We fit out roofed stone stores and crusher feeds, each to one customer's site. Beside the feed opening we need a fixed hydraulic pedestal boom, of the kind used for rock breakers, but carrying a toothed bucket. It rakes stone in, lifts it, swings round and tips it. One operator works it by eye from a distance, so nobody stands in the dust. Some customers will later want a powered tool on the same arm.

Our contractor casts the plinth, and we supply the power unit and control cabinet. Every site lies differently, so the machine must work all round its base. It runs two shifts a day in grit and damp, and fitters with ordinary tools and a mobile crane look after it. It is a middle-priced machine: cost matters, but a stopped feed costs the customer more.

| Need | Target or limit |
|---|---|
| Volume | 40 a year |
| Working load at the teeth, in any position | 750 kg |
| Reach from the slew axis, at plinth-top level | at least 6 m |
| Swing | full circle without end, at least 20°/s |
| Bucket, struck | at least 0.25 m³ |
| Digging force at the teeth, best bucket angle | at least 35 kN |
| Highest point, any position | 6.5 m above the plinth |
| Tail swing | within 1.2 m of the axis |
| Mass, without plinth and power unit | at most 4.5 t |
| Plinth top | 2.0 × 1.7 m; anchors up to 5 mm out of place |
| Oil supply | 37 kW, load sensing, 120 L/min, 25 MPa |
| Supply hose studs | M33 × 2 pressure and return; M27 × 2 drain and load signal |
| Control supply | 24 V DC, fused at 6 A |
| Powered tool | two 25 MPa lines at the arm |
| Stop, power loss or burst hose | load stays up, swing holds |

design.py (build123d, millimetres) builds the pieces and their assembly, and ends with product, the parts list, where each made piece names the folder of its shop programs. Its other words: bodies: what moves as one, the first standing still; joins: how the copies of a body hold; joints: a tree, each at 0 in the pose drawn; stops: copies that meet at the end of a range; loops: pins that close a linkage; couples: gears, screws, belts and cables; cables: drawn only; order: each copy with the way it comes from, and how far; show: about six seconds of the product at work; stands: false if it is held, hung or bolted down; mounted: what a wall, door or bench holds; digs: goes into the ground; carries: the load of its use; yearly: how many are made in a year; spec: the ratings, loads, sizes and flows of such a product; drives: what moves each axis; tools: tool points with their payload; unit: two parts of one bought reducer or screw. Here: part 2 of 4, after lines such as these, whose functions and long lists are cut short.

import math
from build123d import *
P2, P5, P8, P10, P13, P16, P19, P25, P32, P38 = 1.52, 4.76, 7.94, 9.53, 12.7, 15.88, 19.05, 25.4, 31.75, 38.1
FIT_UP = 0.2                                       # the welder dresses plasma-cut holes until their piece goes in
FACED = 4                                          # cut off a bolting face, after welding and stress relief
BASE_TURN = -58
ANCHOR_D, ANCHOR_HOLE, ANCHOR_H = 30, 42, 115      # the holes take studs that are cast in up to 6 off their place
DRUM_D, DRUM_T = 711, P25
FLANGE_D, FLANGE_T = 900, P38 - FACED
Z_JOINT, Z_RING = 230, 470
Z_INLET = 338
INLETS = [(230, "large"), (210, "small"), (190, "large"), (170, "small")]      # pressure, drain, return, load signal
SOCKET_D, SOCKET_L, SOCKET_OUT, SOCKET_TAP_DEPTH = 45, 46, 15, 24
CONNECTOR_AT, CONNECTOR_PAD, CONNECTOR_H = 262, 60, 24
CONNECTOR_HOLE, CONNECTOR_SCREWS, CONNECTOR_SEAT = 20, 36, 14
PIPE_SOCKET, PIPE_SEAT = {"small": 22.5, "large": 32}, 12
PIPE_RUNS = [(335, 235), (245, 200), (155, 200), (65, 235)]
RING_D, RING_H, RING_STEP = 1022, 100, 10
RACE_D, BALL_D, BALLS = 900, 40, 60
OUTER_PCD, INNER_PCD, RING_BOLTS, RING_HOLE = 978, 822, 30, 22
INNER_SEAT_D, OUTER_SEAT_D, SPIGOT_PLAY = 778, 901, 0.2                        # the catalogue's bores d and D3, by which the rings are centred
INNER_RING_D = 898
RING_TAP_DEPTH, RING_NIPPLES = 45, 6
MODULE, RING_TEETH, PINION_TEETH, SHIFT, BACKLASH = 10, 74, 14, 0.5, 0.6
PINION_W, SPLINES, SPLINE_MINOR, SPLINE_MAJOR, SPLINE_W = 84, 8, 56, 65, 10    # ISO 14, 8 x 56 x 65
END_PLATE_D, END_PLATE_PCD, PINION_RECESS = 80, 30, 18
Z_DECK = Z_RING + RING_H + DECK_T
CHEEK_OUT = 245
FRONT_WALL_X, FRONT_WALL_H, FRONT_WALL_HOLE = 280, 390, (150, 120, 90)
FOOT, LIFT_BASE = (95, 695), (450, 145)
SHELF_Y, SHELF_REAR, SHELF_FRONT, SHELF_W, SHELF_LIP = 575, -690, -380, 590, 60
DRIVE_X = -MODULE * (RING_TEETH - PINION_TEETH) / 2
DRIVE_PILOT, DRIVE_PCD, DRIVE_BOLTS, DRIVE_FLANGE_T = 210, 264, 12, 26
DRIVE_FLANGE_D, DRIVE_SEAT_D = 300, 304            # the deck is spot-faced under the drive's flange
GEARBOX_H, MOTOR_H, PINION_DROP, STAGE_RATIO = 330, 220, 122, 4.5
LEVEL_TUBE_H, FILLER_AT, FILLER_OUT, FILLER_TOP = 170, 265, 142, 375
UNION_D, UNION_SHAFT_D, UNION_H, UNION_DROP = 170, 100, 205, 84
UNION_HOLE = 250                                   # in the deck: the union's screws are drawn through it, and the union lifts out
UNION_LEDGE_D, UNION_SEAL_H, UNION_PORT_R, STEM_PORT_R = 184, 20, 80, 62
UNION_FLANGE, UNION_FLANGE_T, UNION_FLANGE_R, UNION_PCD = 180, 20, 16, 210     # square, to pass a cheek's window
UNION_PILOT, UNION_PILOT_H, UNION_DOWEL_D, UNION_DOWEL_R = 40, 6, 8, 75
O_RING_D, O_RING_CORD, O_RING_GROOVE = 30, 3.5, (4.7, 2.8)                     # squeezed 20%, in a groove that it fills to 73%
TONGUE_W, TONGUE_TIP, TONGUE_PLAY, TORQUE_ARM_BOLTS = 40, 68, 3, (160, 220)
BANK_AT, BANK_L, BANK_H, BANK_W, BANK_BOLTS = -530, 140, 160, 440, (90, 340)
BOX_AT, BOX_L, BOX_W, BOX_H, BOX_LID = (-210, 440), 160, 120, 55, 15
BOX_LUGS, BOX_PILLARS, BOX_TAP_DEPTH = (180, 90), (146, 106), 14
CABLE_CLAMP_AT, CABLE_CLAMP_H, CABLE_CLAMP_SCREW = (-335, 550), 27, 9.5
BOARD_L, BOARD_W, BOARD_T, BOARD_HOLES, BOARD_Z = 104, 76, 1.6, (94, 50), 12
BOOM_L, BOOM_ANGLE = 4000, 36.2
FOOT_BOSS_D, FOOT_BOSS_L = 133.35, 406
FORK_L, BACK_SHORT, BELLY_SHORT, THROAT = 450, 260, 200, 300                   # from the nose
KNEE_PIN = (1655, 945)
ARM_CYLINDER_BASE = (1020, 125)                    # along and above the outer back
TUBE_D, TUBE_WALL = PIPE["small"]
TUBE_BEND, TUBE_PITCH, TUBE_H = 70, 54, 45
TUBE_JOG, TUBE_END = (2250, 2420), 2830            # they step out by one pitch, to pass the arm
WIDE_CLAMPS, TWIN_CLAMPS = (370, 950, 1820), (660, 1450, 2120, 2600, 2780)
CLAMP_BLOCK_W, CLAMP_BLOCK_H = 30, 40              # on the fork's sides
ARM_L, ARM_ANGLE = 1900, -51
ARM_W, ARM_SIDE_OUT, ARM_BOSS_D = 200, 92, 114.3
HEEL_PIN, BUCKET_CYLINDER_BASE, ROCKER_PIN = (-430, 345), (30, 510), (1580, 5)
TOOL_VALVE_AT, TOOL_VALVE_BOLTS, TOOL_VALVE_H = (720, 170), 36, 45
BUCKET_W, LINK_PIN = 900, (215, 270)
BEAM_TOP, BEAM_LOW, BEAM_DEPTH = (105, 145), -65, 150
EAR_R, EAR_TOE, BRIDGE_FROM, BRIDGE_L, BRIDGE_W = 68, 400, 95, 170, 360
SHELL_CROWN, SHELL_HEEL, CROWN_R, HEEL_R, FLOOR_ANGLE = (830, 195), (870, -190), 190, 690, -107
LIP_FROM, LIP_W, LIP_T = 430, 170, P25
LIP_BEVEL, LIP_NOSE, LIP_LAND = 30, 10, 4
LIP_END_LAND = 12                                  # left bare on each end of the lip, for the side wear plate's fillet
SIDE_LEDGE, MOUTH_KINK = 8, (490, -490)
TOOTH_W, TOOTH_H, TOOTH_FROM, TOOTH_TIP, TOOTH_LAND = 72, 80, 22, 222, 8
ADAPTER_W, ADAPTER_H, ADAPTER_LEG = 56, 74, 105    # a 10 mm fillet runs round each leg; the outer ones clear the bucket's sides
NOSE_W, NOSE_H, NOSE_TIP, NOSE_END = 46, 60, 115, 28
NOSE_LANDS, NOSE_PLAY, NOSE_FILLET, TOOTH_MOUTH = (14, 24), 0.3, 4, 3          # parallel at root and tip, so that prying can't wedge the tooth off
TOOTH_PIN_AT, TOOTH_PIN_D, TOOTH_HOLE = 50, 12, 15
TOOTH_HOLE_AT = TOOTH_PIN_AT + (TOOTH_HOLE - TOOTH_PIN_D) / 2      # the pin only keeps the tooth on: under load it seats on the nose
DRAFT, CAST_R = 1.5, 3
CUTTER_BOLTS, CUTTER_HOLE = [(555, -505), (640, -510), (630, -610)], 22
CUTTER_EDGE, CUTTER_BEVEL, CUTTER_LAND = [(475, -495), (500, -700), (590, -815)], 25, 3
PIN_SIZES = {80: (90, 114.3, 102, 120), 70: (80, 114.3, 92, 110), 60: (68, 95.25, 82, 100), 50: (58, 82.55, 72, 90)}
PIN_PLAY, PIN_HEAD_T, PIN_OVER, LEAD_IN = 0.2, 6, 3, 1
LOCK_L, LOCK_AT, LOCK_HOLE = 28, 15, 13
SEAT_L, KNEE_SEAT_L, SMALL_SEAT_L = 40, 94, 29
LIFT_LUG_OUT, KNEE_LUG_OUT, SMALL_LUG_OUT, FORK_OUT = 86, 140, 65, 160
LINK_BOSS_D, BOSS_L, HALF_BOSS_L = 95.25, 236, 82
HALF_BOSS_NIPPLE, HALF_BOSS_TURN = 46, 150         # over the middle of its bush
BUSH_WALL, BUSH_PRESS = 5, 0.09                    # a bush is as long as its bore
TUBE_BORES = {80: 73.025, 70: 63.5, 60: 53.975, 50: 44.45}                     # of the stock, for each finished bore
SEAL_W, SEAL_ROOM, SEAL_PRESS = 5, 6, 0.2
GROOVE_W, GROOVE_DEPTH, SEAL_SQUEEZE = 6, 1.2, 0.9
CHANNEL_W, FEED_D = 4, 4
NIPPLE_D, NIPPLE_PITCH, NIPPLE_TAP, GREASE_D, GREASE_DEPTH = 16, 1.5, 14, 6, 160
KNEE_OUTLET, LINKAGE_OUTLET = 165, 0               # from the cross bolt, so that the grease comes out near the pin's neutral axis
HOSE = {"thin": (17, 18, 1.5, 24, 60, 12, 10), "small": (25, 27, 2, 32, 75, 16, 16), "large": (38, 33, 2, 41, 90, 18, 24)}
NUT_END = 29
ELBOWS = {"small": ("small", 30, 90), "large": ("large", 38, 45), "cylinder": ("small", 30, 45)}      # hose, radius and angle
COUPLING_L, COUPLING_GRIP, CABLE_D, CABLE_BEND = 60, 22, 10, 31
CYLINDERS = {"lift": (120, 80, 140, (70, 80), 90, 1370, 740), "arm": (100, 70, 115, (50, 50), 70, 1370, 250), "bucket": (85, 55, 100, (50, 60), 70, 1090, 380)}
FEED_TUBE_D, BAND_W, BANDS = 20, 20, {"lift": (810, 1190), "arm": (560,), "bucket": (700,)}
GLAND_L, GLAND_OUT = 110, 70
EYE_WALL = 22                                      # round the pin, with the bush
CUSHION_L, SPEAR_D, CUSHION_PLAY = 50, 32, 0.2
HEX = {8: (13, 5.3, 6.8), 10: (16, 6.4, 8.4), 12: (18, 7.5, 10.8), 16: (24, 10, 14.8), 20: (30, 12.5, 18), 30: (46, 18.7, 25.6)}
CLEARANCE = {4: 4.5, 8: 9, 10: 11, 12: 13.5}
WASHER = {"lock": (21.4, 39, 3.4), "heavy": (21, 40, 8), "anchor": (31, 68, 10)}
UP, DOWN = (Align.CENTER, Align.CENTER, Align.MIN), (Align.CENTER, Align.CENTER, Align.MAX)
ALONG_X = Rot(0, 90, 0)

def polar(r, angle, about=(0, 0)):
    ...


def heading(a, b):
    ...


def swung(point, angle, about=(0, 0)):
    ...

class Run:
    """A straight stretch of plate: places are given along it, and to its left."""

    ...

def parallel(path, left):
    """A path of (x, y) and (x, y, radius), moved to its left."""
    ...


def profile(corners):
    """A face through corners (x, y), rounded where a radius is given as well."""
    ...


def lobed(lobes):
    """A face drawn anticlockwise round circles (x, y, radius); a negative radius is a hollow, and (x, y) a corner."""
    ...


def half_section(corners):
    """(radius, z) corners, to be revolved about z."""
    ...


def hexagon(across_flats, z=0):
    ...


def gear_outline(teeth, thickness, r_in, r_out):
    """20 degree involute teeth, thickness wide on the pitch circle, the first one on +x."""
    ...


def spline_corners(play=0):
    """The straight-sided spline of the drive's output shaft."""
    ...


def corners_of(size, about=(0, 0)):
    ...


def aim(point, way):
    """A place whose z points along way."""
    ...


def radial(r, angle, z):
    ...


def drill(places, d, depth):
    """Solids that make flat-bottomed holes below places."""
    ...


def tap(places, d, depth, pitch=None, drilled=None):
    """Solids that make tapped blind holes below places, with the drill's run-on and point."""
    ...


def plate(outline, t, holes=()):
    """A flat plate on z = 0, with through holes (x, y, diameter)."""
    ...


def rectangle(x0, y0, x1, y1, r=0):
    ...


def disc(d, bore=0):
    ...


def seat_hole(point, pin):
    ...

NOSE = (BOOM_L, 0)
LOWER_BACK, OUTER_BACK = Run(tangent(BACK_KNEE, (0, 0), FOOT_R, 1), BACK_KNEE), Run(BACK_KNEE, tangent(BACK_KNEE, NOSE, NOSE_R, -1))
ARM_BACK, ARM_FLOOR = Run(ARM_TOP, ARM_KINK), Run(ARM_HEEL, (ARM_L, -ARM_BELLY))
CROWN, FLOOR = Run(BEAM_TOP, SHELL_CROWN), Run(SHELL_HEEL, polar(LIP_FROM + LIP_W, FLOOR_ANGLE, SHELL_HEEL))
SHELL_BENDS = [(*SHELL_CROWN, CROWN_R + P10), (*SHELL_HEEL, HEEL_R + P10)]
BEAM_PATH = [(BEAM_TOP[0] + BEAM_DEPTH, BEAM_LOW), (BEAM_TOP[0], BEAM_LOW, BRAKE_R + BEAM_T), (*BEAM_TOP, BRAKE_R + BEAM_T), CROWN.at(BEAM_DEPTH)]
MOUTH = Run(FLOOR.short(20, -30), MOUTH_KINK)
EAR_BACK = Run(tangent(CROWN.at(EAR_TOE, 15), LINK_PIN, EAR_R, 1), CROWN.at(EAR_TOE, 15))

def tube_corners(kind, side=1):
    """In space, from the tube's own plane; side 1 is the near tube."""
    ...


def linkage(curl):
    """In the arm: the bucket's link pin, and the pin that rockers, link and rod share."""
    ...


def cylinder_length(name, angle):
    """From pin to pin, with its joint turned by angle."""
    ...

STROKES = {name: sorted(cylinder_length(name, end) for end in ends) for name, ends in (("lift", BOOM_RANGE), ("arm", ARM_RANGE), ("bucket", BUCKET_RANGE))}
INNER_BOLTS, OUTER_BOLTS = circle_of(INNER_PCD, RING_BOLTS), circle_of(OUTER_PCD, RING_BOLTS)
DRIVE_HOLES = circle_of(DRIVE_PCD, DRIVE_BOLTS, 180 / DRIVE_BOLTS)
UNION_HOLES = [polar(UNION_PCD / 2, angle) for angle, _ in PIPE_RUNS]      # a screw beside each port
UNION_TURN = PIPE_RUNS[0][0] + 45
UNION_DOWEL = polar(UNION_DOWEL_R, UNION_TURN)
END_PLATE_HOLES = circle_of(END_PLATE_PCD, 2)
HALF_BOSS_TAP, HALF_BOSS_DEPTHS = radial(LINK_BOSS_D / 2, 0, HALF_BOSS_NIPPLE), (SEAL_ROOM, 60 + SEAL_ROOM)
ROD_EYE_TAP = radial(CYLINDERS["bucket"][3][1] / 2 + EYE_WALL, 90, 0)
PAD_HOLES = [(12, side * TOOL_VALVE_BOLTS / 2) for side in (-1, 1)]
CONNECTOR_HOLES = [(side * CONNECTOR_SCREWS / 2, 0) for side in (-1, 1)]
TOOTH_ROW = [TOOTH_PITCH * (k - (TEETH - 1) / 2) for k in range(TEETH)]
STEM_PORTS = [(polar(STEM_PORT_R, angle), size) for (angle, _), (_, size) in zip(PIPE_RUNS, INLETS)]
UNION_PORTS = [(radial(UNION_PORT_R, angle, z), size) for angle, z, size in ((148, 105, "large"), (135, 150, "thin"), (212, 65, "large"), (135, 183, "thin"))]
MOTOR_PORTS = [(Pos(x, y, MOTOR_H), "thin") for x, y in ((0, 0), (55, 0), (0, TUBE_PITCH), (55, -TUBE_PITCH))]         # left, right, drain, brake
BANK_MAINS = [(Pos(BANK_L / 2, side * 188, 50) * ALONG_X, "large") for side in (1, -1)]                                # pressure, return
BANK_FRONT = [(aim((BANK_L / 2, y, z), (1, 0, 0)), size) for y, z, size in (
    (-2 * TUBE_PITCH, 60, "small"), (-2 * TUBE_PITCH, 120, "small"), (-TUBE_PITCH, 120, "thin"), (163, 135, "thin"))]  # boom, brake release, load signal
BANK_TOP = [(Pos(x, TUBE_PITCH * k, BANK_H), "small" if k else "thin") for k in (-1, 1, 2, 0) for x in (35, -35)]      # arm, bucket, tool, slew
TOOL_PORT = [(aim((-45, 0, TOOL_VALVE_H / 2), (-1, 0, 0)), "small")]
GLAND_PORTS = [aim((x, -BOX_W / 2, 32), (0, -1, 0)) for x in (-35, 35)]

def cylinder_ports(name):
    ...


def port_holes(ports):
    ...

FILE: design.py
def make_bucket_side():
    """Its toe stands on the lip. That seam is bevelled, welded through from outside and ground flush, so no torch has to pass the corner adapter."""
    rim = parallel([(BEAM_TOP[0], BEAM_LOW - SIDE_LEDGE), (*BEAM_TOP, 15), *SHELL_BENDS, FLOOR.at(LIP_FROM)], SIDE_LEDGE)
    toe = [FLOOR.at(LIP_FROM, -LIP_T), FLOOR.short(LIP_BEVEL, -LIP_T), MOUTH.cross(FLOOR.square(FLOOR.length - LIP_BEVEL))]
    return plate(profile([(*rim[0], 30), *rim[1:], *toe, (*MOUTH_KINK, 300)]), P10, [(*p, CUTTER_HOLE) for p in CUTTER_BOLTS])


def make_side_wear_plate():
    """It laps the lip's end and is welded to it, which braces that corner from outside."""
    rim = parallel([CROWN.short(260), *SHELL_BENDS, FLOOR.at(LIP_FROM - 40)], -2)
    lap = [FLOOR.at(LIP_FROM, -LIP_END_LAND), FLOOR.short(LIP_BEVEL, -LIP_END_LAND), FLOOR.short(LIP_BEVEL, -30)]
    outline = [Run(*rim[1:3]).at(150), *rim[2:], *lap, (505, -490), (640, -400, 60), (700, -200, 400), (690, -10, 120), (755, 95, 20)]
    return plate(profile(outline), P10, [(*p, CUTTER_HOLE) for p in CUTTER_BOLTS])


def make_lip():
    """It runs through under both sides."""
    with BuildPart() as lip:
        half = [(0, 0), (LIP_W - LIP_BEVEL, 0), (LIP_W, (LIP_T - LIP_NOSE) / 2)]      # the bevel is shared between both faces
        extrude(Plane.YZ * profile(half + [(y, LIP_T - z) for y, z in half[::-1]]), amount=BUCKET_W / 2, both=True)
        for side in (1, -1):
            edge = [(LIP_W - LIP_NOSE, LIP_NOSE), (LIP_W + LIP_LAND, -LIP_LAND), (LIP_W + LIP_LAND, LIP_NOSE)]
            wedge = profile([(y, LIP_T / 2 + side * (LIP_LAND / 2 + z)) for y, z in edge])
            extrude(Plane.YZ * wedge, amount=BUCKET_W / 2, both=True, mode=Mode.SUBTRACT)
    return lip.part


def make_side_cutter():
    """Bevelled on both faces, so that one piece serves left and right."""
    with BuildPart() as cutter:
        add(plate(profile([*CUTTER_EDGE, (680, -745, 15), (700, -470, 20), (530, -450, 15)]), P19, [(*p, CUTTER_HOLE) for p in CUTTER_BOLTS]))
        for edge in (Run(*CUTTER_EDGE[:2]), Run(*CUTTER_EDGE[1:])):
            for face, way in ((0, 1), (P19, -1)):
                wedge = profile([(-CUTTER_BEVEL, face), (CUTTER_BEVEL, face), (-CUTTER_BEVEL, face + way * (P19 - CUTTER_LAND))])
                extrude(edge.place(edge.length / 2) * (Plane.YZ * wedge), amount=edge.length / 2 + 60, both=True, mode=Mode.SUBTRACT)
    return cutter.part


def make_ear():
    with BuildPart() as ear:
        outline = [(0, 0, 72), (150, BEAM_LOW - 15), (150, 0), CROWN.at(EAR_TOE, -20), EAR_BACK.end, (*LINK_PIN, EAR_R), (-60, 290, -175)]
        add(plate(lobed(outline), P25, [seat_hole((0, 0), 60), seat_hole(LINK_PIN, 60)]))
        extrude(profile([*BEAM_PATH[:3], SHELL_CROWN]), amount=P25, mode=Mode.SUBTRACT)
    return ear.part


def make_ear_bridge():
    """Lies across the backs of both ears."""
    return plate(rectangle(BRIDGE_FROM, -BRIDGE_W / 2, BRIDGE_FROM + BRIDGE_L, BRIDGE_W / 2, 8), P16)


# ---------------------------------------------------------------- bought teeth; x = 0 is the lip's edge
def tooth_nose(play=0):
    """A land at the root, a wedge and a land at the tip; grown by play, it is the tooth's pocket."""
    root, end = NOSE_H / 2 + play, NOSE_END / 2 + play
    half = [(TOOTH_FROM - 5, root), (TOOTH_FROM + NOSE_LANDS[0], root), (NOSE_TIP - NOSE_LANDS[1], end), (NOSE_TIP + play, end, CAST_R + play)]
    with BuildPart() as nose:
        extrude(profile(half + [(x, -y, *r) for x, y, *r in half[::-1]]), amount=NOSE_W / 2 + play, both=True)
        fillet([e for e in nose.edges() if e.center().X > TOOTH_FROM and abs(e.center().Z) > NOSE_W / 2 - 1], CAST_R + play)
    return nose.part


def make_adapter():
    slot, shoulder = LIP_T / 2 + FIT_UP, TOOTH_FROM - 1
    half = [(shoulder, ADAPTER_H / 2), (-20, ADAPTER_H / 2, 40), (-ADAPTER_LEG, slot + 10, CAST_R), (-ADAPTER_LEG, slot), (0, slot, CAST_R)]
    with BuildPart() as adapter:
        extrude(profile(half + [(x, -y, *r) for x, y, *r in half[::-1]]), amount=ADAPTER_W / 2, both=True, taper=DRAFT)
        add(tooth_nose())
        fillet([e for e in adapter.edges(Select.NEW) if e.center().X < TOOTH_FROM], NOSE_FILLET)
        with Locations((TOOTH_PIN_AT, 0, 0)):
            Cylinder(TOOTH_PIN_D / 2, TOOTH_W, mode=Mode.SUBTRACT)
    return adapter.part


def make_tooth():
    """With a marker recess in its upper face, and a mouth that clears the nose's fillet."""
    w, h = TOOTH_W / 2, TOOTH_H / 2
    lean, face = math.tan(math.radians(DRAFT)) * h, Run((TOOTH_FROM, h), (TOOTH_TIP, TOOTH_LAND / 2))
    with BuildPart() as tooth:
        extrude(profile([face.start, face.end, (TOOTH_TIP, -TOOTH_LAND / 2), (TOOTH_FROM, -h)]), amount=w, both=True)
        extrude(Plane.YZ * profile([(-h, lean - w), (0, -w), (h, lean - w), (h, w - lean), (0, w), (-h, w - lean)]), amount=TOOTH_TIP, mode=Mode.INTERSECT)
        extrude(face.place(0, 1) * (Plane.XZ * profile([(8, 0, 5), (75, -24, 5), (75, 24, 5)])), amount=4, taper=25, mode=Mode.SUBTRACT)
        fillet(tooth.faces().sort_by_distance((*face.at(50, -3), 0))[0].edges(), 2)
        add(tooth_nose(NOSE_PLAY), mode=Mode.SUBTRACT)
        chamfer(tooth.faces().sort_by(Axis.X)[0].inner_wires()[0].edges(), TOOTH_MOUTH)
        with Locations((TOOTH_HOLE_AT, 0, 0)):
            Cylinder(TOOTH_HOLE / 2, 2 * TOOTH_W, mode=Mode.SUBTRACT)
    return tooth.part


# ---------------------------------------------------------------- bosses, seats, pins and bushes
def sleeve(outside, length, bore):
    """Chamfered at each mouth."""
    end = [(outside / 2, LEAD_IN), (outside / 2 - LEAD_IN, 0), (bore / 2 + LEAD_IN, 0), (bore / 2, LEAD_IN)]
    with BuildPart() as part:
        revolve(half_section(end + [(x, length - z) for x, z in end[::-1]]), Axis.Z)
    return part.part


def seat(pin, length):
    """Carries a fixed pin in a plate."""
    return sleeve(PIN_SIZES[pin][1], length, pin)


def lock_seat(pin, length):
    """The far seat has a collar that stands out of its plate, for the cross bolt"""
    r, out, collar, end = pin / 2, PIN_SIZES[pin][1] / 2, PIN_SIZES[pin][2] / 2, length + LOCK_L
    with BuildPart() as part:
        revolve(half_section([(r, LEAD_IN), (r + LEAD_IN, 0), (out - LEAD_IN, 0), (out, LEAD_IN), (out, length - LEAD_IN), (out - LEAD_IN, length),
                              (collar, length), (collar, end - LEAD_IN), (collar - LEAD_IN, end), (r + LEAD_IN, end), (r, end - LEAD_IN)]), Axis.Z)
        with Locations(Pos(0, 0, length + LOCK_AT) * ALONG_X):
            Cylinder(LOCK_HOLE / 2, 2 * out, mode=Mode.SUBTRACT)
    return part.part


def boss(pin, outside, length, depths=None):
    """Counterbored from each end: a bush stops on the shoulder, and a dust seal on the bush. The tube's own bore between them holds grease."""
    size, (low, high) = pin + 2 * BUSH_WALL, depths or [pin + SEAL_ROOM] * 2
    with BuildPart() as part:
        add(sleeve(outside, length, size))
        add(ring(size + 1, TUBE_BORES[size], low, length - high))
    return part.part


def pin_length(half_span):
    return 2 * half_span + LOCK_L + PIN_OVER


def grease_depth(half_span):
    return min(half_span + PIN_HEAD_T, GREASE_DEPTH)


def passage_depth(half_span, outlet):
    return NIPPLE_TAP + 3 * NIPPLE_PITCH if outlet is None else grease_depth(half_span) + GREASE_D


def pin(d, half_span, outlet=90):
    """The head bears on z = 0. Grease goes in at the head and out by a cross hole; without an outlet the pin is solid, and its thread takes a puller."""
    r, head, length = (d - PIN_PLAY) / 2, PIN_SIZES[d][0] / 2, pin_length(half_span)
    with BuildPart() as part:
        revolve(half_section([(0, -length), (r - 2, -length), (r, 4 - length), (r, -4), (r - 0.5, -3, 1), (r - 0.5, 0, 1), (head, 0), (head, PIN_HEAD_T - 1),
                              (head - 1, PIN_HEAD_T), (0, PIN_HEAD_T)]), Axis.Z)
        add(tap([Pos(0, 0, PIN_HEAD_T)], NIPPLE_D, NIPPLE_TAP, NIPPLE_PITCH, passage_depth(half_span, outlet)), mode=Mode.SUBTRACT)
        if outlet is not None:
            add(drill([radial(d / 2, outlet, PIN_HEAD_T - grease_depth(half_span))], GREASE_D, d / 2), mode=Mode.SUBTRACT)
        add(drill([radial(d / 2, 0, -2 * half_span - LOCK_AT)], LOCK_HOLE, d), mode=Mode.SUBTRACT)
    return part.part


def bush(d):
    """Pressed in. Four channels carry grease along it, and a ring groove round it; another on its back feeds that through two holes."""
    r, out, groove = d / 2, d / 2 + BUSH_WALL + BUSH_PRESS / 2, (d - GROOVE_W) / 2
    end = [(out - GROOVE_DEPTH, groove), (out, groove), (out, 2), (out - 0.5, 0), (r + 0.5, 0), (r, 0.5), (r, groove), (r + GROOVE_DEPTH, groove)]
    with BuildPart() as part:
        revolve(half_section(end + [(x, d - z) for x, z in end[::-1]]), Axis.Z)
        with PolarLocations(0, 2, angular_range=180):
            Box(d + 2 * GROOVE_DEPTH, CHANNEL_W, d, align=UP, mode=Mode.SUBTRACT)
        add(drill([radial(out, 45, d / 2)], FEED_D, 2 * out), mode=Mode.SUBTRACT)
    return part.part


def shim(d):
    """Fitted as they are needed, to leave about 1 of side play."""
    return plate(disc(PIN_SIZES[d][1] - 2 * LEAD_IN, d + 1), P2)


def make_seat_70():
    return seat(70, SEAT_L)


def make_lock_seat_70():
    return lock_seat(70, SEAT_L)


def make_knee_seat():
    return seat(80, KNEE_SEAT_L)


def make_knee_lock_seat():
    return lock_seat(80, KNEE_SEAT_L)


def make_seat_60():
    return seat(60, SEAT_L)


def make_lock_seat_60():
    return lock_seat(60, SEAT_L)


def make_seat_50():
    return seat(50, SMALL_SEAT_L)


def make_lock_seat_50():
    return lock_seat(50, SMALL_SEAT_L)


def make_foot_boss():
    return boss(70, FOOT_BOSS_D, FOOT_BOSS_L)


def make_elbow_boss():
    return boss(70, ARM_BOSS_D, BOSS_L)


def make_tip_boss():
    return boss(60, ARM_BOSS_D, BOSS_L)


def make_link_boss():
    return boss(60, LINK_BOSS_D, BOSS_L)


def make_half_boss():
    """Its pin is solid, so it has a nipple of its own."""
    with BuildPart() as part:
        add(boss(60, LINK_BOSS_D, HALF_BOSS_L, HALF_BOSS_DEPTHS))
        add(drill([HALF_BOSS_TAP], 10, LINK_BOSS_D / 2), mode=Mode.SUBTRACT)
    return part.part


def make_foot_pin():
    return pin(70, CHEEK_OUT)


def make_lift_pin():
    return pin(70, LIFT_LUG_OUT)


def make_knee_pin():
    return pin(80, KNEE_LUG_OUT, KNEE_OUTLET)


def make_elbow_pin():
    return pin(70, FORK_OUT)


def make_linkage_pin():
    return pin(60, FORK_OUT, LINKAGE_OUTLET)


def make_rod_pin():
    """Its load swings through 130 degrees, so no side of it is free of stress and it has no grease hole: the rod's eye and the half bosses have nipples."""
    return pin(60, FORK_OUT, None)


def make_cylinder_pin():
    return pin(50, SMALL_LUG_OUT)


def make_bush_70():
    return bush(70)


def make_bush_60():
    return bush(60)


def make_shim_70():
    return shim(70)


def make_shim_60():
    return shim(60)


# ---------------------------------------------------------------- bought fasteners and fittings
def turned(corners):
    with BuildPart() as part:
        revolve(half_section(corners), Axis.Z)
    return part.part


def ring(outside, bore, z0, z1):
    return turned([(bore / 2, z0), (outside / 2, z0), (outside / 2, z1), (bore / 2, z1)])


def bolt(d, length):
    with BuildPart() as part:
        extrude(hexagon(HEX[d][0]), amount=HEX[d][1])
        Cylinder(d / 2, length, align=DOWN)
    return part.part


def nut(d):
    return plate(hexagon(HEX[d][0]), HEX[d][2], [(0, 0, d)])


def washer(kind):
    return ring(WASHER[kind][1], WASHER[kind][0], 0, WASHER[kind][2])


def cap_screw(d, length, head, key):
    with BuildPart() as part:
        Cylinder(head / 2, d, align=UP)
        Cylinder(d / 2, length, align=DOWN)
        extrude(hexagon(key, d), amount=-0.55 * d, mode=Mode.SUBTRACT)
    return part.part


def make_name_plate_screw():
    with BuildPart() as part:
        revolve(half_section([(0, -8), (2, -8), (2, 0), (3.8, 0), (3.8, 1, 1), (1.8, 2.2), (0, 2.2)]), Axis.Z)
        extrude(hexagon(2.5, 2.2), amount=-1.3, mode=Mode.SUBTRACT)
    return part.part


def lock_nut(d):
    with BuildPart() as part:
        add(nut(d))
        add(ring(0.94 * HEX[d][0], d, HEX[d][2], 1.2 * d))
    return part.part


def make_anchor_stud():
    """What stands above the grout."""
    return turned([(0, 0), (ANCHOR_D / 2, 0), (ANCHOR_D / 2, ANCHOR_H - 2), (ANCHOR_D / 2 - 2, ANCHOR_H), (0, ANCHOR_H)])


def make_grease_nipple():
    with BuildPart() as part:
        extrude(hexagon(17), amount=4)
        revolve(half_section([(1, -8), (NIPPLE_D / 2, -8), (NIPPLE_D / 2, 0), (4, 4), (2.2, 6), (3.25, 8), (2, 11), (1, 11)]), Axis.Z)
    return part.part


def make_small_nipple():
    with BuildPart() as part:
        extrude(hexagon(11), amount=3)
        revolve(half_section([(1, -6), (5, -6), (5, 0), (3.5, 3), (2.2, 4.5), (3.25, 6.5), (2, 9), (1, 9)]), Axis.Z)
    return part.part


def dust_seal(d, press=SEAL_PRESS):
    r, out = (d - PIN_PLAY) / 2 - SEAL_SQUEEZE, d / 2 + BUSH_WALL + press / 2
    return turned([(r + 2, 0), (out, 0), (out, SEAL_W), (out - 1.5, SEAL_W), (out - 1.5, 2), (r + 1, SEAL_W), (r, SEAL_W), (r, SEAL_W - 1)])


def make_tooth_pin():
    return ring(TOOTH_PIN_D, TOOTH_PIN_D - 5, -35, 35)


def stud_and_nut(size, length):
    """The port's face is z = 0."""
    _, thread, _, flats, _, stud, bore = HOSE[size]
    with BuildPart() as part:
        add(ring(thread, bore, -stud, length))
        add([Pos(0, 0, z) * plate(hexagon(flats), t, [(0, 0, bore)]) for z, t in ((0, 9), (13, NUT_END - 13))])
    return part.part


def hose_end(size):
    """Stud, swivel nut and crimped ferrule."""
    hose, _, _, _, length, _, bore = HOSE[size]
    with BuildPart() as part:
        add([stud_and_nut(size, NUT_END + 5), ring(hose + 6, bore, NUT_END + 5, length)])
    return part.part


def past_elbow(kind):
    """Where the bend ends, and the ferrule begins."""
    _, r, angle = ELBOWS[kind]
    return Pos(r, 0, NUT_END) * Rot(0, angle, 0) * Pos(-r, 0, 0)


def elbow_hose_end(kind):
    """It bends toward x."""
    size, r, angle = ELBOWS[kind]
    hose, thread, _, _, length, _, bore = HOSE[size]
    with BuildPart() as part:
        add(stud_and_nut(size, NUT_END))
        revolve(Pos(0, 0, NUT_END) * disc(thread, bore), Axis((r, 0, NUT_END), (0, 1, 0)), angle)
        add(past_elbow(kind) * ring(hose + 6, bore, 0, length - NUT_END))
    return part.part


def make_tube_coupling():
    """The tube ends at z = 0, in the cutting ring."""
    hose, *_, bore = HOSE["small"]
    with BuildPart() as part:
        extrude(hexagon(32, -COUPLING_GRIP), amount=COUPLING_GRIP)
        revolve(half_section([(bore / 2, 0), (13, 0), (13, 4), (hose / 2 + 3, 6), (hose / 2 + 3, COUPLING_L), (bore / 2, COUPLING_L)]), Axis.Z)
        Cylinder(TUBE_D / 2, COUPLING_GRIP, align=DOWN, mode=Mode.SUBTRACT)
    return part.part


def weld_socket(size):
    """Tapped for a hose end outside."""
    with BuildPart() as part:
        add(ring(SOCKET_D - 2 * FIT_UP, HOSE[size][6], -SOCKET_L, 0))
        add(drill([Pos()], HOSE[size][1], SOCKET_TAP_DEPTH) + drill([Pos(0, 0, PIPE_SEAT - SOCKET_L)], PIPE_SOCKET[size], PIPE_SEAT), mode=Mode.SUBTRACT)
    return part.part


def make_connector():
    with BuildPart() as part:
        add(plate(rectangle(-28, -28, 28, 28, 5), CONNECTOR_H, [(*p, 6.6) for p in CONNECTOR_HOLES]))
        add(drill([Pos(*p, CONNECTOR_H) for p in CONNECTOR_HOLES], 11, CONNECTOR_H - CONNECTOR_SEAT), mode=Mode.SUBTRACT)
        with Locations(Pos(0, -28, CONNECTOR_H / 2) * Rot(90, 0, 0)):
            Cylinder(11, 36, align=UP)
    return part.part


def make_hose_grommet():
    """Lines the hoses' hole in the front wall"""
    r = FRONT_WALL_HOLE[2] / 2
    return turned([(r - 9, -5, 4), (r + 4, -5), (r + 4, 0), (r, 0), (r, P19), (r + 4, P19), (r + 4, P19 + 5), (r - 9, P19 + 5, 4)])


def make_cable_clamp():
    """The cable runs along y"""
    with BuildPart() as part:
        add(plate(rectangle(-10.5, -15, 17.5, 15, 2), CABLE_CLAMP_H, [(CABLE_CLAMP_SCREW, 0, 6.6)]))
        with Locations(Pos(0, 0, CABLE_CLAMP_H / 2) * Rot(90, 0, 0)):
            Cylinder(CABLE_D / 2, 40, mode=Mode.SUBTRACT)
    return part.part


# ---------------------------------------------------------------- bought slewing ring
def raceway():
    return Pos(0, 0, RING_H / 2) * Solid.make_torus(RACE_D / 2, BALL_D / 2 + 0.05)


def make_inner_ring():
    pitch_r, top, seat = MODULE * RING_TEETH / 2, RING_H - RING_STEP, INNER_SEAT_D / 2
    gap = MODULE * (math.pi / 2 + 2 * SHIFT * math.tan(math.radians(20)))
    with BuildPart() as part:
        revolve(half_section([(seat + LEAD_IN, 0), (INNER_RING_D / 2, 0), (INNER_RING_D / 2, RING_STEP), (seat, RING_STEP), (seat, LEAD_IN)]), Axis.Z)
        add(ring(INNER_RING_D, 2 * (pitch_r + MODULE * (SHIFT - 1)) - 10, RING_STEP, top))
        extrude(gear_outline(RING_TEETH, gap, pitch_r + MODULE * (SHIFT - 1), pitch_r + MODULE * (SHIFT + 1.25)), amount=top, mode=Mode.SUBTRACT)
        add([raceway(), *drill([aim((*p, 0), (0, 0, -1)) for p in INNER_BOLTS], 20, RING_TAP_DEPTH + 5)], mode=Mode.SUBTRACT)
    return part.part


RING_NIPPLE_SEATS = [radial(RING_D / 2 - 9, 30 + 360 * k / RING_NIPPLES, RING_H / 2) for k in range(RING_NIPPLES)]


def make_outer_ring():
    seat = OUTER_SEAT_D / 2
    with BuildPart() as part:
        revolve(half_section([(seat, RING_STEP), (RING_D / 2, RING_STEP), (RING_D / 2, RING_H), (seat + LEAD_IN, RING_H), (seat, RING_H - LEAD_IN)]), Axis.Z)
        add([raceway(), *drill([Pos(*p, RING_H) for p in OUTER_BOLTS], RING_HOLE, RING_H)], mode=Mode.SUBTRACT)
        add(drill([p * Pos(0, 0, 10) for p in RING_NIPPLE_SEATS], 20, 10) + drill(RING_NIPPLE_SEATS, 10, 10) + drill(RING_NIPPLE_SEATS, 4, 40),
            mode=Mode.SUBTRACT)
    return part.part


def make_ball_row():
    with BuildPart() as part:
        add(ring(OUTER_SEAT_D - 0.5, INNER_RING_D + 0.5, RING_H / 2 - 8, RING_H / 2 + 8))
        with Locations((0, 0, RING_H / 2)), PolarLocations(RACE_D / 2, BALLS):
            Sphere(BALL_D / 2)
    return part.part


def make_upper_lip_seal():
    return ring(OUTER_SEAT_D, RACE_D - 18, RING_H - RING_STEP, RING_H - RING_STEP + 3)


def make_lower_lip_seal():
    return ring(RACE_D + 18, INNER_RING_D, RING_STEP - 4, RING_STEP)


# ---------------------------------------------------------------- bought slew drive
BEARING_SEATS, SECOND_STAGE, FIRST_STAGE = (-14, 100), 145, 232
SHAFT_END = PINION_RECESS - PINION_DROP + 1


def make_gearbox_housing():
    pilot, flange = (DRIVE_PILOT - 0.1) / 2, DRIVE_FLANGE_D / 2
    outside = [(50.1, -26), (pilot - 1, -26), (pilot, -25), (pilot, 0), (flange, 0), (flange, DRIVE_FLANGE_T), (105, DRIVE_FLANGE_T), (105, 135), (112, 142),
               (112, 165), (108, 165), (108, 295), (112, 295), (112, 318), (100, GEARBOX_H)]
    inside = [(30, GEARBOX_H), (30, 305), (90.5, 305), (90.5, 138), (75, 138), (75, 100), (68, 100), (68, 18), (75, 18), (75, -14), (66, -14), (66, -17),
              (50.1, -17)]
    with BuildPart() as part:
        revolve(half_section(outside + inside), Axis.Z)
        add(drill([Pos(*p, DRIVE_FLANGE_T) for p in DRIVE_HOLES], 17.5, DRIVE_FLANGE_T), mode=Mode.SUBTRACT)
        with Locations((-105, 0, 60)):
            Box(50, 24, 24)
        with Locations((-124, 0, 60)):
            Cylinder(9, LEVEL_TUBE_H, align=UP)      # oil level tube
        extrude(aim((-100, 0, FILLER_AT), (-1, 0, 0)) * hexagon(30), amount=18)      # oil filler: union, elbow and breather cap
        with BuildLine() as filler:
            FilletPolyline((-110, 0, FILLER_AT), (-FILLER_OUT, 0, FILLER_AT), (-FILLER_OUT, 0, FILLER_TOP - 20), radius=20)
        sweep(aim((-110, 0, FILLER_AT), (-1, 0, 0)) * disc(18), path=filler.wire())
        extrude(Pos(-FILLER_OUT, 0) * hexagon(22, FILLER_TOP), amount=-45)
    return part.part


def planet_stage(z, count):
    """A carrier with its planets, as their pitch circles"""
    with BuildPart() as part:
        add([ring(168, 54, z, z + 10), ring(168, 54, z + 55, z + 65)])
        with Locations((0, 0, z + 11)), PolarLocations(58, count):
            Cylinder(32, 43, align=UP)
        with Locations((0, 0, z)), PolarLocations(58, count):
            Cylinder(12, 65, align=UP)
    return part.part


def make_output_shaft():
    with BuildPart() as part:
        add(planet_stage(SECOND_STAGE, 4))
        revolve(half_section([(0, PINION_W - PINION_DROP), (50, PINION_W - PINION_DROP), (50, SECOND_STAGE + 9), (0, SECOND_STAGE + 9)]), Axis.Z)
        extrude(Pos(0, 0, SHAFT_END) * profile(spline_corners(0.1)), amount=PINION_W)
        add(drill([aim((*p, SHAFT_END), (0, 0, -1)) for p in END_PLATE_HOLES], 12, 30), mode=Mode.SUBTRACT)
    return part.part

def make_pinion():
    pitch_r, thickness = MODULE * PINION_TEETH / 2, MODULE * (math.pi / 2 + 2 * SHIFT * math.tan(math.radians(20))) - BACKLASH
    with BuildPart() as pinion:
        extrude(gear_outline(PINION_TEETH, thickness, pitch_r + MODULE * (SHIFT - 1.25), pitch_r + MODULE * (SHIFT + 1)), amount=PINION_W)
        extrude(profile(spline_corners()), amount=PINION_W, mode=Mode.SUBTRACT)
        Cylinder(END_PLATE_D / 2 + 1, PINION_RECESS, align=UP, mode=Mode.SUBTRACT)
    return pinion.part


def make_first_stage():
    with BuildPart() as part:
        add(planet_stage(FIRST_STAGE, 3))
        revolve(half_section([(0, SECOND_STAGE + 9), (25.9, SECOND_STAGE + 9), (25.9, FIRST_STAGE - 6), (40, FIRST_STAGE - 6), (40, FIRST_STAGE + 9),
                              (0, FIRST_STAGE + 9)]), Axis.Z)
    return part.part


def make_bearing_cup():
    """Taper roller bearing 32020, 100 x 150 x 32."""
    return turned([(75, 0), (75, 32), (63.05, 32), (70.05, 0)])


def make_bearing_cone():
    return turned([(50, 0), (70, 0), (63, 32), (50, 32)])


def make_motor_case():
    cover = 150
    with BuildPart() as part:
        revolve(half_section([(17.05, 0), (100, 0), (100, 16), (85, 16), (85, cover), (78, cover), (78, 60), (64, 60), (64, 20), (17.05, 20)]), Axis.Z)
        extrude(Pos(0, 0, cover) * rectangle(-85, -85, 85, 85, 22), amount=MOTOR_H - cover)
        extrude(Plane.XZ * profile([(-44, 20), (44, 20), (44, 48), (-44, 26)]), amount=44, both=True)      # swash plate
        add(drill([Pos(0, 0, cover + 20)], 34.1, cover + 20), mode=Mode.SUBTRACT)
        with Locations(*[aim((-85, y, cover + 35), (-1, 0, 0)) for y in (-40, 40)]):
            Cylinder(18, 45, align=UP)      # cross-port relief valves
        with Locations((0, 0, 16)), PolarLocations(92, 8, 22.5):
            Cylinder(6.5, 8, align=UP)
        add(port_holes(MOTOR_PORTS), mode=Mode.SUBTRACT)
    return part.part


def make_motor_rotor():
    """Sun gear, shaft and barrel, with nine pistons."""
    sun = FIRST_STAGE + 9 - GEARBOX_H
    with BuildPart() as part:
        revolve(half_section([(0, sun), (25.9, sun), (25.9, sun + 46), (17, sun + 46), (17, 62), (55, 62), (55, 149.9), (17, 149.9), (17, 168),
                              (0, 168)]), Axis.Z)
        with Locations((0, 0, 110)), PolarLocations(39, 9):
            Cylinder(10, 40, align=UP, mode=Mode.SUBTRACT)
        with Locations((0, 0, 50)), PolarLocations(39, 9):
            Cylinder(10, 12, align=UP)
    return part.part


def make_brake_discs():
    with BuildPart() as part:
        add([ring(114, 110, 66, 90), *[ring(148, 110, z, z + 3.8) for z in (66.1, 74.1, 82.1)]])
    return part.part


def make_brake_piston():
    """With its steel plates; springs set it and pilot oil lifts it."""
    with BuildPart() as part:
        add([ring(156, 150, 60, 86), ring(156, 118, 60, 66), ring(156, 118, 86, 125), *[ring(156, 118, z, z + 4) for z in (70, 78)]])
        with Locations((0, 0, 125)), PolarLocations(68, 12):
            Cylinder(6, 25, align=UP)
    return part.part


# ---------------------------------------------------------------- bought rotary union, valves and junction box
UNION_NECK = 36                                    # from the deck's top down to where body and stem part


def make_union_body():
    """It floats on its stem, clear of the deck. Each port has a spot face, and a gallery round the stem."""
    r, shaft, ledge = UNION_D / 2, UNION_SHAFT_D / 2, UNION_LEDGE_D / 2
    with BuildPart() as part:
        revolve(half_section([(shaft, -UNION_NECK), (ledge, -UNION_NECK), (ledge, -UNION_SEAL_H), (r, -UNION_SEAL_H), (r, UNION_H - 2), (r - 2, UNION_H),
                              (shaft, UNION_H)]), Axis.Z)
        for place, size in UNION_PORTS:
            z, half = place.position.Z, HOSE[size][6] / 2
            add(ring(UNION_SHAFT_D + 32, UNION_SHAFT_D - 2, z - half, z + half), mode=Mode.SUBTRACT)
            add(drill([place * Pos(0, 0, 10)], round(1.25 * HOSE[size][3]), 10), mode=Mode.SUBTRACT)
        add(port_holes(UNION_PORTS), mode=Mode.SUBTRACT)
        slot = TONGUE_W / 2 + TONGUE_PLAY
        extrude(Pos(0, 0, -TONGUE_PLAY) * rectangle(TONGUE_TIP - 2 * TONGUE_PLAY, -slot, UNION_D, slot), amount=P16 + 3 * TONGUE_PLAY, mode=Mode.SUBTRACT)
    return part.part


def make_union_stem():
    """Its flange has a pilot, a dowel, and a groove round each port. From each port a passage rises beside the cable's bore to its gallery."""
    shaft, half, face, groove = UNION_SHAFT_D / 2 - 0.05, UNION_FLANGE / 2, -UNION_DROP, O_RING_D + 2 * O_RING_CORD
    pilot, foot = (UNION_PILOT - SPIGOT_PLAY) / 2, face - UNION_PILOT_H
    with BuildPart() as part:
        extrude(Pos(0, 0, face) * Rot(0, 0, UNION_TURN) * rectangle(-half, -half, half, half, UNION_FLANGE_R), amount=UNION_FLANGE_T)
        revolve(half_section([(0, foot), (pilot - LEAD_IN, foot), (pilot, foot + LEAD_IN), (pilot, face), (UNION_D / 2, face), (UNION_D / 2, -UNION_NECK - 0.1),
                              (shaft, -UNION_NECK - 0.1), (shaft, UNION_H + 0.1), (58, UNION_H + 0.1), (58, UNION_H + 10), (0, UNION_H + 10)]), Axis.Z)
        with Locations((*UNION_DOWEL, face)):
            Cylinder(UNION_DOWEL_D / 2, 2 * UNION_PILOT_H, align=DOWN)
        chamfer(part.faces().sort_by(Axis.Z)[0].edges(), LEAD_IN)
        add(drill([Pos(0, 0, UNION_H + 10)], 16, 2 * UNION_H), mode=Mode.SUBTRACT)
        for (angle, _), (outlet, size), (p, inlet) in zip(PIPE_RUNS, UNION_PORTS, STEM_PORTS):
            bore, low, high, r = HOSE[size][6], face + 24, outlet.position.Z, UNION_SHAFT_D / 4 + 3
            add(Pos(*p, face) * ring(groove, groove - 2 * O_RING_GROOVE[0], 0, O_RING_GROOVE[1]), mode=Mode.SUBTRACT)
            add(drill([Pos(*p, low + bore / 2 + 1)], HOSE[inlet][6] + 1, low - face + bore), mode=Mode.SUBTRACT)
            add(drill([radial(STEM_PORT_R, angle, low), radial(STEM_PORT_R, angle, high)], bore, STEM_PORT_R - r), mode=Mode.SUBTRACT)
            add(drill([Pos(*polar(r, angle), high + bore / 2 + 1)], bore + 1, high - low + bore + 2), mode=Mode.SUBTRACT)
        add(drill([Pos(*p, face + UNION_FLANGE_T) for p in UNION_HOLES], CLEARANCE[12], UNION_FLANGE_T), mode=Mode.SUBTRACT)
    return part.part


def make_port_o_ring():
    """Seals a port between the union's stem and its seat"""
    with BuildPart() as part:
        Torus((O_RING_D + O_RING_CORD) / 2, O_RING_CORD / 2)
    return part.part


def make_union_seal():
    """Squeezed between the union's body and the deck, it keeps grit off the slew gear; pulled up, it bares the union's screws."""
    return ring(UNION_HOLE + 6, UNION_D - 6, -UNION_SEAL_H, 0)


def make_slip_ring_core():
    return turned([(0, UNION_H + 10), (25, UNION_H + 10), (25, UNION_H + 75), (0, UNION_H + 75)])


SLIP_RING_OUTLET = radial(81, 90, UNION_H + 28)


def make_slip_ring_case():
    with BuildPart() as part:
        revolve(half_section([(60, UNION_H), (66, UNION_H), (66, UNION_H + 82, 6), (0, UNION_H + 82), (0, UNION_H + 77), (25.1, UNION_H + 77),
                              (25.1, UNION_H + 12), (60, UNION_H + 12)]), Axis.Z)
        with Locations(SLIP_RING_OUTLET):
            Cylinder(10, 20, align=DOWN)
    return part.part


BANK_SOCKET = aim((0, BANK_W / 2 + 35, 90), (0, 1, 0))


def make_valve_bank():
    """Inlet, five working sections and outlet on tie rods; the solenoids point to the rear, and each section has a hand lever."""
    sections = [TUBE_PITCH * k for k in range(-2, 3)]
    end_w = BANK_W / 2 - 2.5 * TUBE_PITCH - 1
    with BuildPart() as part:
        Box(BANK_L - 6, BANK_W - 6, BANK_H - 3, align=UP)
        with Locations(*[(0, y, 0) for y in sections]):
            Box(BANK_L, TUBE_PITCH - 2, BANK_H, align=UP)
        with Locations(*[(0, side * (BANK_W - end_w) / 2, 0) for side in (-1, 1)]):
            Box(BANK_L, end_w, BANK_H, align=UP)
        with Locations(*[aim((-BANK_L / 2, y, z), (-1, 0, 0)) for y, z in [(y, z) for y in sections for z in (45, 115)] + [(-175, 80)]]):
            Cylinder(21, 65, align=UP)
            Cylinder(10, 80, align=UP)
        with Locations(*[(-BANK_L / 2 - 55, y, 130) for y in sections]):
            Cylinder(6, 40, align=UP)
            with Locations((0, 0, 30)):
                Cylinder(11, 45, align=UP)
        with Locations(*[(0, side * 178, BANK_H) for side in (-1, 1)]):
            Cylinder(16, 55, align=UP)      # main relief valve, and the reducing valve for pilot oil
        with Locations(*[aim((x, side * BANK_W / 2, z), (0, side, 0)) for side in (-1, 1) for x in (-45, 45) for z in (30, 130)]):
            Cylinder(9, 12, align=UP)
        with Locations(BANK_SOCKET):
            Cylinder(14, 35, align=DOWN)
        add(port_holes(BANK_MAINS + BANK_FRONT + BANK_TOP) + drill([aim((*p, 0), (0, 0, -1)) for p in corners_of(BANK_BOLTS)], 10, 22), mode=Mode.SUBTRACT)
    return part.part


def make_tool_valve():
    """Shuts off the line for a hammer or grab; its outlet is capped."""
    with BuildPart() as part:
        Box(90, 56, TOOL_VALVE_H, align=UP)
        extrude(aim((45, 0, TOOL_VALVE_H / 2), (1, 0, 0)) * hexagon(32), amount=40)
        extrude(hexagon(17, TOOL_VALVE_H), amount=14)
        add(port_holes(TOOL_PORT) + drill([Pos(*p, TOOL_VALVE_H) for p in PAD_HOLES], 9, TOOL_VALVE_H), mode=Mode.SUBTRACT)
    return part.part


def make_junction_box():
    with BuildPart() as part:
        extrude(rectangle(-BOX_L / 2, -BOX_W / 2, BOX_L / 2, BOX_W / 2, 6), amount=BOX_H)
        extrude(rectangle(-BOX_LUGS[0] / 2 - 9, -BOX_LUGS[1] / 2 - 9, BOX_LUGS[0] / 2 + 9, BOX_LUGS[1] / 2 + 9, 6), amount=4)
        extrude(Pos(0, 0, 4) * rectangle(4 - BOX_L / 2, 6 - BOX_W / 2, BOX_L / 2 - 4, BOX_W / 2 - 4, 3), amount=BOX_H, mode=Mode.SUBTRACT)
        with Locations(*corners_of(BOX_PILLARS)):
            Cylinder(6, BOX_H, align=UP)
        with Locations(*corners_of(BOARD_HOLES)):
            Cylinder(3.5, BOARD_Z, align=UP)
        add(drill([Pos(*p, BOX_H) for p in corners_of(BOX_PILLARS)], 4, 14) + drill([Pos(*p, BOARD_Z) for p in corners_of(BOARD_HOLES)], 3, 9),
            mode=Mode.SUBTRACT)
        add(drill([Pos(*p, 4) for p in corners_of(BOX_LUGS)], 6.6, 4) + drill(GLAND_PORTS, 20, 8), mode=Mode.SUBTRACT)
    return part.part


def make_junction_lid():
    with BuildPart() as part:
        extrude(rectangle(-BOX_L / 2, -BOX_W / 2, BOX_L / 2, BOX_W / 2, 6), amount=BOX_LID)
        extrude(rectangle(14 - BOX_L / 2, 6 - BOX_W / 2, BOX_L / 2 - 14, BOX_W / 2 - 4, 3), amount=BOX_LID - 3, mode=Mode.SUBTRACT)
        add(drill([Pos(*p, BOX_LID) for p in corners_of(BOX_PILLARS)], 4.5, BOX_LID), mode=Mode.SUBTRACT)
    return part.part


def make_cable_gland():
    with BuildPart() as part:
        extrude(hexagon(24), amount=6)
        revolve(half_section([(0, -7), (10, -7), (10, 9), (11.5, 9), (11.5, 26, 5), (0, 26)]), Axis.Z)
        Cylinder(CABLE_D / 2, 60, mode=Mode.SUBTRACT)
    return part.part


# ---------------------------------------------------------------- bought cylinders, along x
def about_x(corners):
    with BuildPart() as part:
        revolve(profile(corners), Axis.X)
    return part.part


def bore_ends(name):
    """From the base pin to the floor of the bore, and to the gland."""
    return CYLINDERS[name][2] / 2 + 90, CYLINDERS[name][5] - GLAND_L


def piston_ends(name):
    """From the rod's pin: the piston meets floor and gland at the ends of the joint's range."""
    return [end - length + way * 0.1 for end, length, way in zip(bore_ends(name), STROKES[name], (1, -1))]


def eye(pin_d, width):
    return ring(pin_d + 2 * EYE_WALL, pin_d + 2 * BUSH_WALL, -width / 2, width / 2)


def eye_bush(name, end):
    """Hardened steel, with a groove round it and four along it for the grease."""
    d, half = CYLINDERS[name][3][end], CYLINDERS[name][4] / 2 - SEAL_ROOM
    with BuildPart() as part:
        add(ring(d + 2 * BUSH_WALL, d, -half, half))
        Cylinder(d / 2 + GROOVE_DEPTH, 3 * GROOVE_W, mode=Mode.SUBTRACT)
        with PolarLocations(0, 2, 45, 180):
            Box(d + 2 * GROOVE_DEPTH, CHANNEL_W, 2 * half, mode=Mode.SUBTRACT)
        if (name, end) == ("bucket", 1):
            add(drill([ROD_EYE_TAP], FEED_D, EYE_WALL + 1), mode=Mode.SUBTRACT)
    return part.part


def eye_seal(name, end):
    return dust_seal(CYLINDERS[name][3][end], 0)


def barrel(name):
    """The pocket in its floor takes the rod's spear, and cushions that end."""
    bore, _, outside, (pin_d, _), width, end, block = CYLINDERS[name]
    floor, gland = bore_ends(name)
    r, neck, pocket, feed = outside / 2, pin_d / 2 + BUSH_WALL + 2, SPEAR_D / 2 + CUSHION_PLAY, (floor - 20, gland + 20)
    with BuildPart() as part:
        revolve(profile([(neck, 0), (neck, width / 2 - 3), (floor - 45, width / 2 - 3), (floor - 35, r), (end - GLAND_OUT, r), (end - GLAND_OUT, bore / 2),
                         (floor, bore / 2), (floor, pocket), (floor - CUSHION_L - 2, pocket), (floor - CUSHION_L - 2, 0)]), Axis.X)
        add(eye(pin_d, width))
        with Locations((block, r - 3, 0)):
            Box(*((50, 40, 180) if name == "bucket" else (90, 56, 96)), align=(Align.CENTER, Align.MIN, Align.CENTER))     # counterbalance valve
        with Locations(*[aim((x, r - 3, 0), (0, 1, 0)) for x in feed]):
            Cylinder(13, 32, align=UP)
        with Locations(Pos(sum(feed) / 2, r + 15, 0) * ALONG_X):
            Cylinder(FEED_TUBE_D / 2, feed[1] - feed[0])
        for x in BANDS[name]:
            add(Pos(x, 0, 0) * ALONG_X * ring(outside + 5, outside - 2, -BAND_W / 2, BAND_W / 2))
            with Locations(aim((x, r, 0), (0, 1, 0))):
                Cylinder(BAND_W / 2 + 4, 30, align=UP)
                Cylinder(5, 42, align=UP)
        add(port_holes(cylinder_ports(name)), mode=Mode.SUBTRACT)
    return part.part


def gland(name):
    """Its counterbore takes the piston's sleeve, and cushions that end."""
    bore, rod_d, outside, _, _, end, _ = CYLINDERS[name]
    r, pocket, face, back = rod_d / 2 + 0.05, rod_d / 2 + 4 + CUSHION_PLAY, end - GLAND_OUT, end - GLAND_L
    return about_x([(back + CUSHION_L + 2, r), (back + CUSHION_L + 2, pocket), (back, pocket), (back, bore / 2), (face, bore / 2), (face, outside / 2 + 6),
                    (end - 25, outside / 2 + 6), (end - 25, r + 14), (end, r + 10), (end, r), (end - 20, r), (end - 20, r + 6), (end - 32, r + 6), (end - 32, r)])


def rod_seal(name):
    r, end = CYLINDERS[name][1] / 2, CYLINDERS[name][5]
    return about_x([(end - 32, r - SEAL_SQUEEZE), (end - 32, r + 6.05), (end - 20, r + 6.05), (end - 20, r + 1)])


def rod(name):
    r, (_, pin_d), width = CYLINDERS[name][1] / 2, *CYLINDERS[name][3:5]
    tail, neck, root = piston_ends(name)[0], min(r, width / 2 - 3), -pin_d / 2 - BUSH_WALL - 2
    spear = [(tail - CUSHION_L, 0), (tail - CUSHION_L, SPEAR_D / 2 - 1), (tail + 1, SPEAR_D / 2)]
    with BuildPart() as part:
        revolve(profile([*spear, (tail + 1, r - 8), (tail + 85, r - 8), (tail + 85, r), (root - 30, r), (root - 25, neck), (root, neck), (root, 0)]), Axis.X)
        add(eye(pin_d, width))
        if name == "bucket":
            add(drill([ROD_EYE_TAP], 10, EYE_WALL), mode=Mode.SUBTRACT)
    return part.part


def piston(name):
    """With its nut behind, and its stop tube and cushion sleeve in front."""
    big, r = CYLINDERS[name][0] / 2 - 0.05, CYLINDERS[name][1] / 2
    tail, front = piston_ends(name)
    return about_x([(tail, r - 8), (tail, r + 4), (tail + 28, r + 4), (tail + 28, big), (tail + 50, big), (tail + 50, big - 6), (tail + 62, big - 6),
                    (tail + 62, big), (tail + 85, big), (tail + 85, r + 9), (front, r + 9), (front, r + 4), (front + CUSHION_L, r + 3), (front + CUSHION_L, r),
                    (tail + 85, r), (tail + 85, r - 8)])


def piston_seal(name):
    big, tail = CYLINDERS[name][0] / 2, piston_ends(name)[0]
    return about_x([(tail + 50, big - 6.05), (tail + 50, big - 1), (tail + 56, big + SEAL_SQUEEZE), (tail + 62, big - 1), (tail + 62, big - 6.05)])


# ---------------------------------------------------------------- where the links stand
# Each link is seen from the side: x and y in its plane, z toward the viewer.
FLIP = Rot(180, 0, 0)
BASE = Rot(0, 0, BASE_TURN)
DECK = Pos(0, 0, Z_DECK)
TURRET = DECK * Rot(90, 0, 0)
BOOM = TURRET * Pos(*FOOT) * Rot(0, 0, BOOM_ANGLE)
ARM = BOOM * Pos(*NOSE) * Rot(0, 0, ARM_ANGLE - BOOM_ANGLE)
BUCKET = ARM * Pos(ARM_L, 0) * Rot(0, 0, -ARM_ANGLE)
EAR_PIN, ROD_PIN = linkage(0)
ROCKER, LINK = ARM * Run(ROCKER_PIN, ROD_PIN).place(0), ARM * Run(ROD_PIN, EAR_PIN).place(0)
BARRELS = {"lift": TURRET * Run(LIFT_BASE, [a + b for a, b in zip(FOOT, swung(KNEE_PIN, BOOM_ANGLE))]).place(0) * FLIP,
           "arm": BOOM * Run(OUTER_BACK.at(*ARM_CYLINDER_BASE), [a + b for a, b in zip(NOSE, swung(HEEL_PIN, ARM_ANGLE - BOOM_ANGLE))]).place(0),
           "bucket": ARM * Run(BUCKET_CYLINDER_BASE, ROD_PIN).place(0)}
RODS = {name: place * Pos(cylinder_length(name, 0), 0, 0) for name, place in BARRELS.items()}
SLEW_RING = Pos(0, 0, Z_RING)
DRIVE = DECK * Pos(DRIVE_X, 0, -FACED)
MOTOR = DRIVE * Pos(0, 0, GEARBOX_H)
SHELF = DECK * Pos(0, 0, SHELF_Y)
BANK = SHELF * Pos(BANK_AT, 0, P8)
BOX = TURRET * Pos(*BOX_AT, -CHEEK_OUT) * Rot(0, 180, 0)
CABLE_CLAMP = TURRET * Pos(*CABLE_CLAMP_AT, -CHEEK_OUT) * Rot(0, 180, 0)
DRUM = Pos(0, 0, Z_JOINT + FLANGE_T)
CONNECTOR = radial(DRUM_D / 2 + P13, CONNECTOR_AT, Z_INLET)
SOCKETS = [(radial(DRUM_D / 2 + SOCKET_OUT, angle, Z_INLET), size) for angle, size in INLETS]
THROAT_PLATE = BOOM * OUTER_BACK.across(OUTER_BACK.length - THROAT, -P13)
FLAT = Rot(-90, 0, 0)                                # a flat plate that lies along a run, its thickness to the left
TOOTH_SEATS = [BUCKET * FLOOR.place(FLOOR.length, -LIP_T / 2) * Pos(0, 0, z) * FLIP for z in TOOTH_ROW]
TUBES = {kind: [BOOM * Pos(0, 0, side * TUBE_PITCH * (k + 0.5)) for side in (1, -1)] for k, kind in enumerate(("arm", "bucket", "tool"))}
TUBE_PATHS = {(kind, k): tube_corners(kind, side) for kind in TUBES for k, side in enumerate((1, -1))}
COUPLINGS = {(kind, k, end): TUBES[kind][k] * Pos(*path[end]) * Rot(0, 0, heading(path[inward], path[end])) * ALONG_X
             for (kind, k), path in TUBE_PATHS.items() for end, inward in ((0, 1), (-1, -2))}
WIDE_SADDLES = [BOOM * LOWER_BACK.across(s - P19 / 2) for s in WIDE_CLAMPS]
TWIN_SADDLES = [BOOM * OUTER_BACK.across(s - P19 / 2) * Pos(side * (2 + (s > TUBE_JOG[1])) * TUBE_PITCH, 0, 0) for s in TWIN_CLAMPS for side in (-1, 1)]
CLAMP_BLOCKS = [BOOM * OUTER_BACK.across(TWIN_CLAMPS[-1] - P19 / 2) * Pos(side * (FORK_OUT + CLAMP_BLOCK_W / 2), 0, 0) for side in (-1, 1)]
FILLERS = [WIDE_SADDLES[0] * Pos(TUBE_PITCH * (k - 1.5), TUBE_H) for k in range(4)]


def pair(frame, outside, t):
    """The near and the far copy of a flat plate."""
    return [frame * Pos(0, 0, outside - t), frame * Pos(0, 0, -outside)]


def both(frame, z):
    """The near and the far copy of a round piece, each pointing outward."""
    return [frame * Pos(0, 0, z), frame * FLIP * Pos(0, 0, z)]


HALF_BOSSES = both(LINK * Rot(0, 0, HALF_BOSS_TURN), BOSS_L / 2 - HALF_BOSS_L)
VALVE_PADS = both(ARM * Pos(*TOOL_VALVE_AT) * Rot(0, 0, ARM_BACK.angle), ARM_SIDE_OUT)
TOOL_VALVES = [place * Pos(0, 0, P16) for place in VALVE_PADS]
ELBOW_SEATS = {"large": [BANK * p for p, _ in BANK_MAINS],
               "small": [p * Location(Plane(TOOL_PORT[0][0].position, (0, side, 0), (-1, 0, 0))) for p, side in zip(TOOL_VALVES, (-1, 1))],
               # These lean outward, so that the hoses pass beside the arm's back wherever the barrel swings
               "cylinder": [BARRELS["bucket"] * Location(Plane(p.position, (0, 0, side), (0, -1, 0))) for (p, _), side in zip(cylinder_ports("bucket"), (1, -1))]}
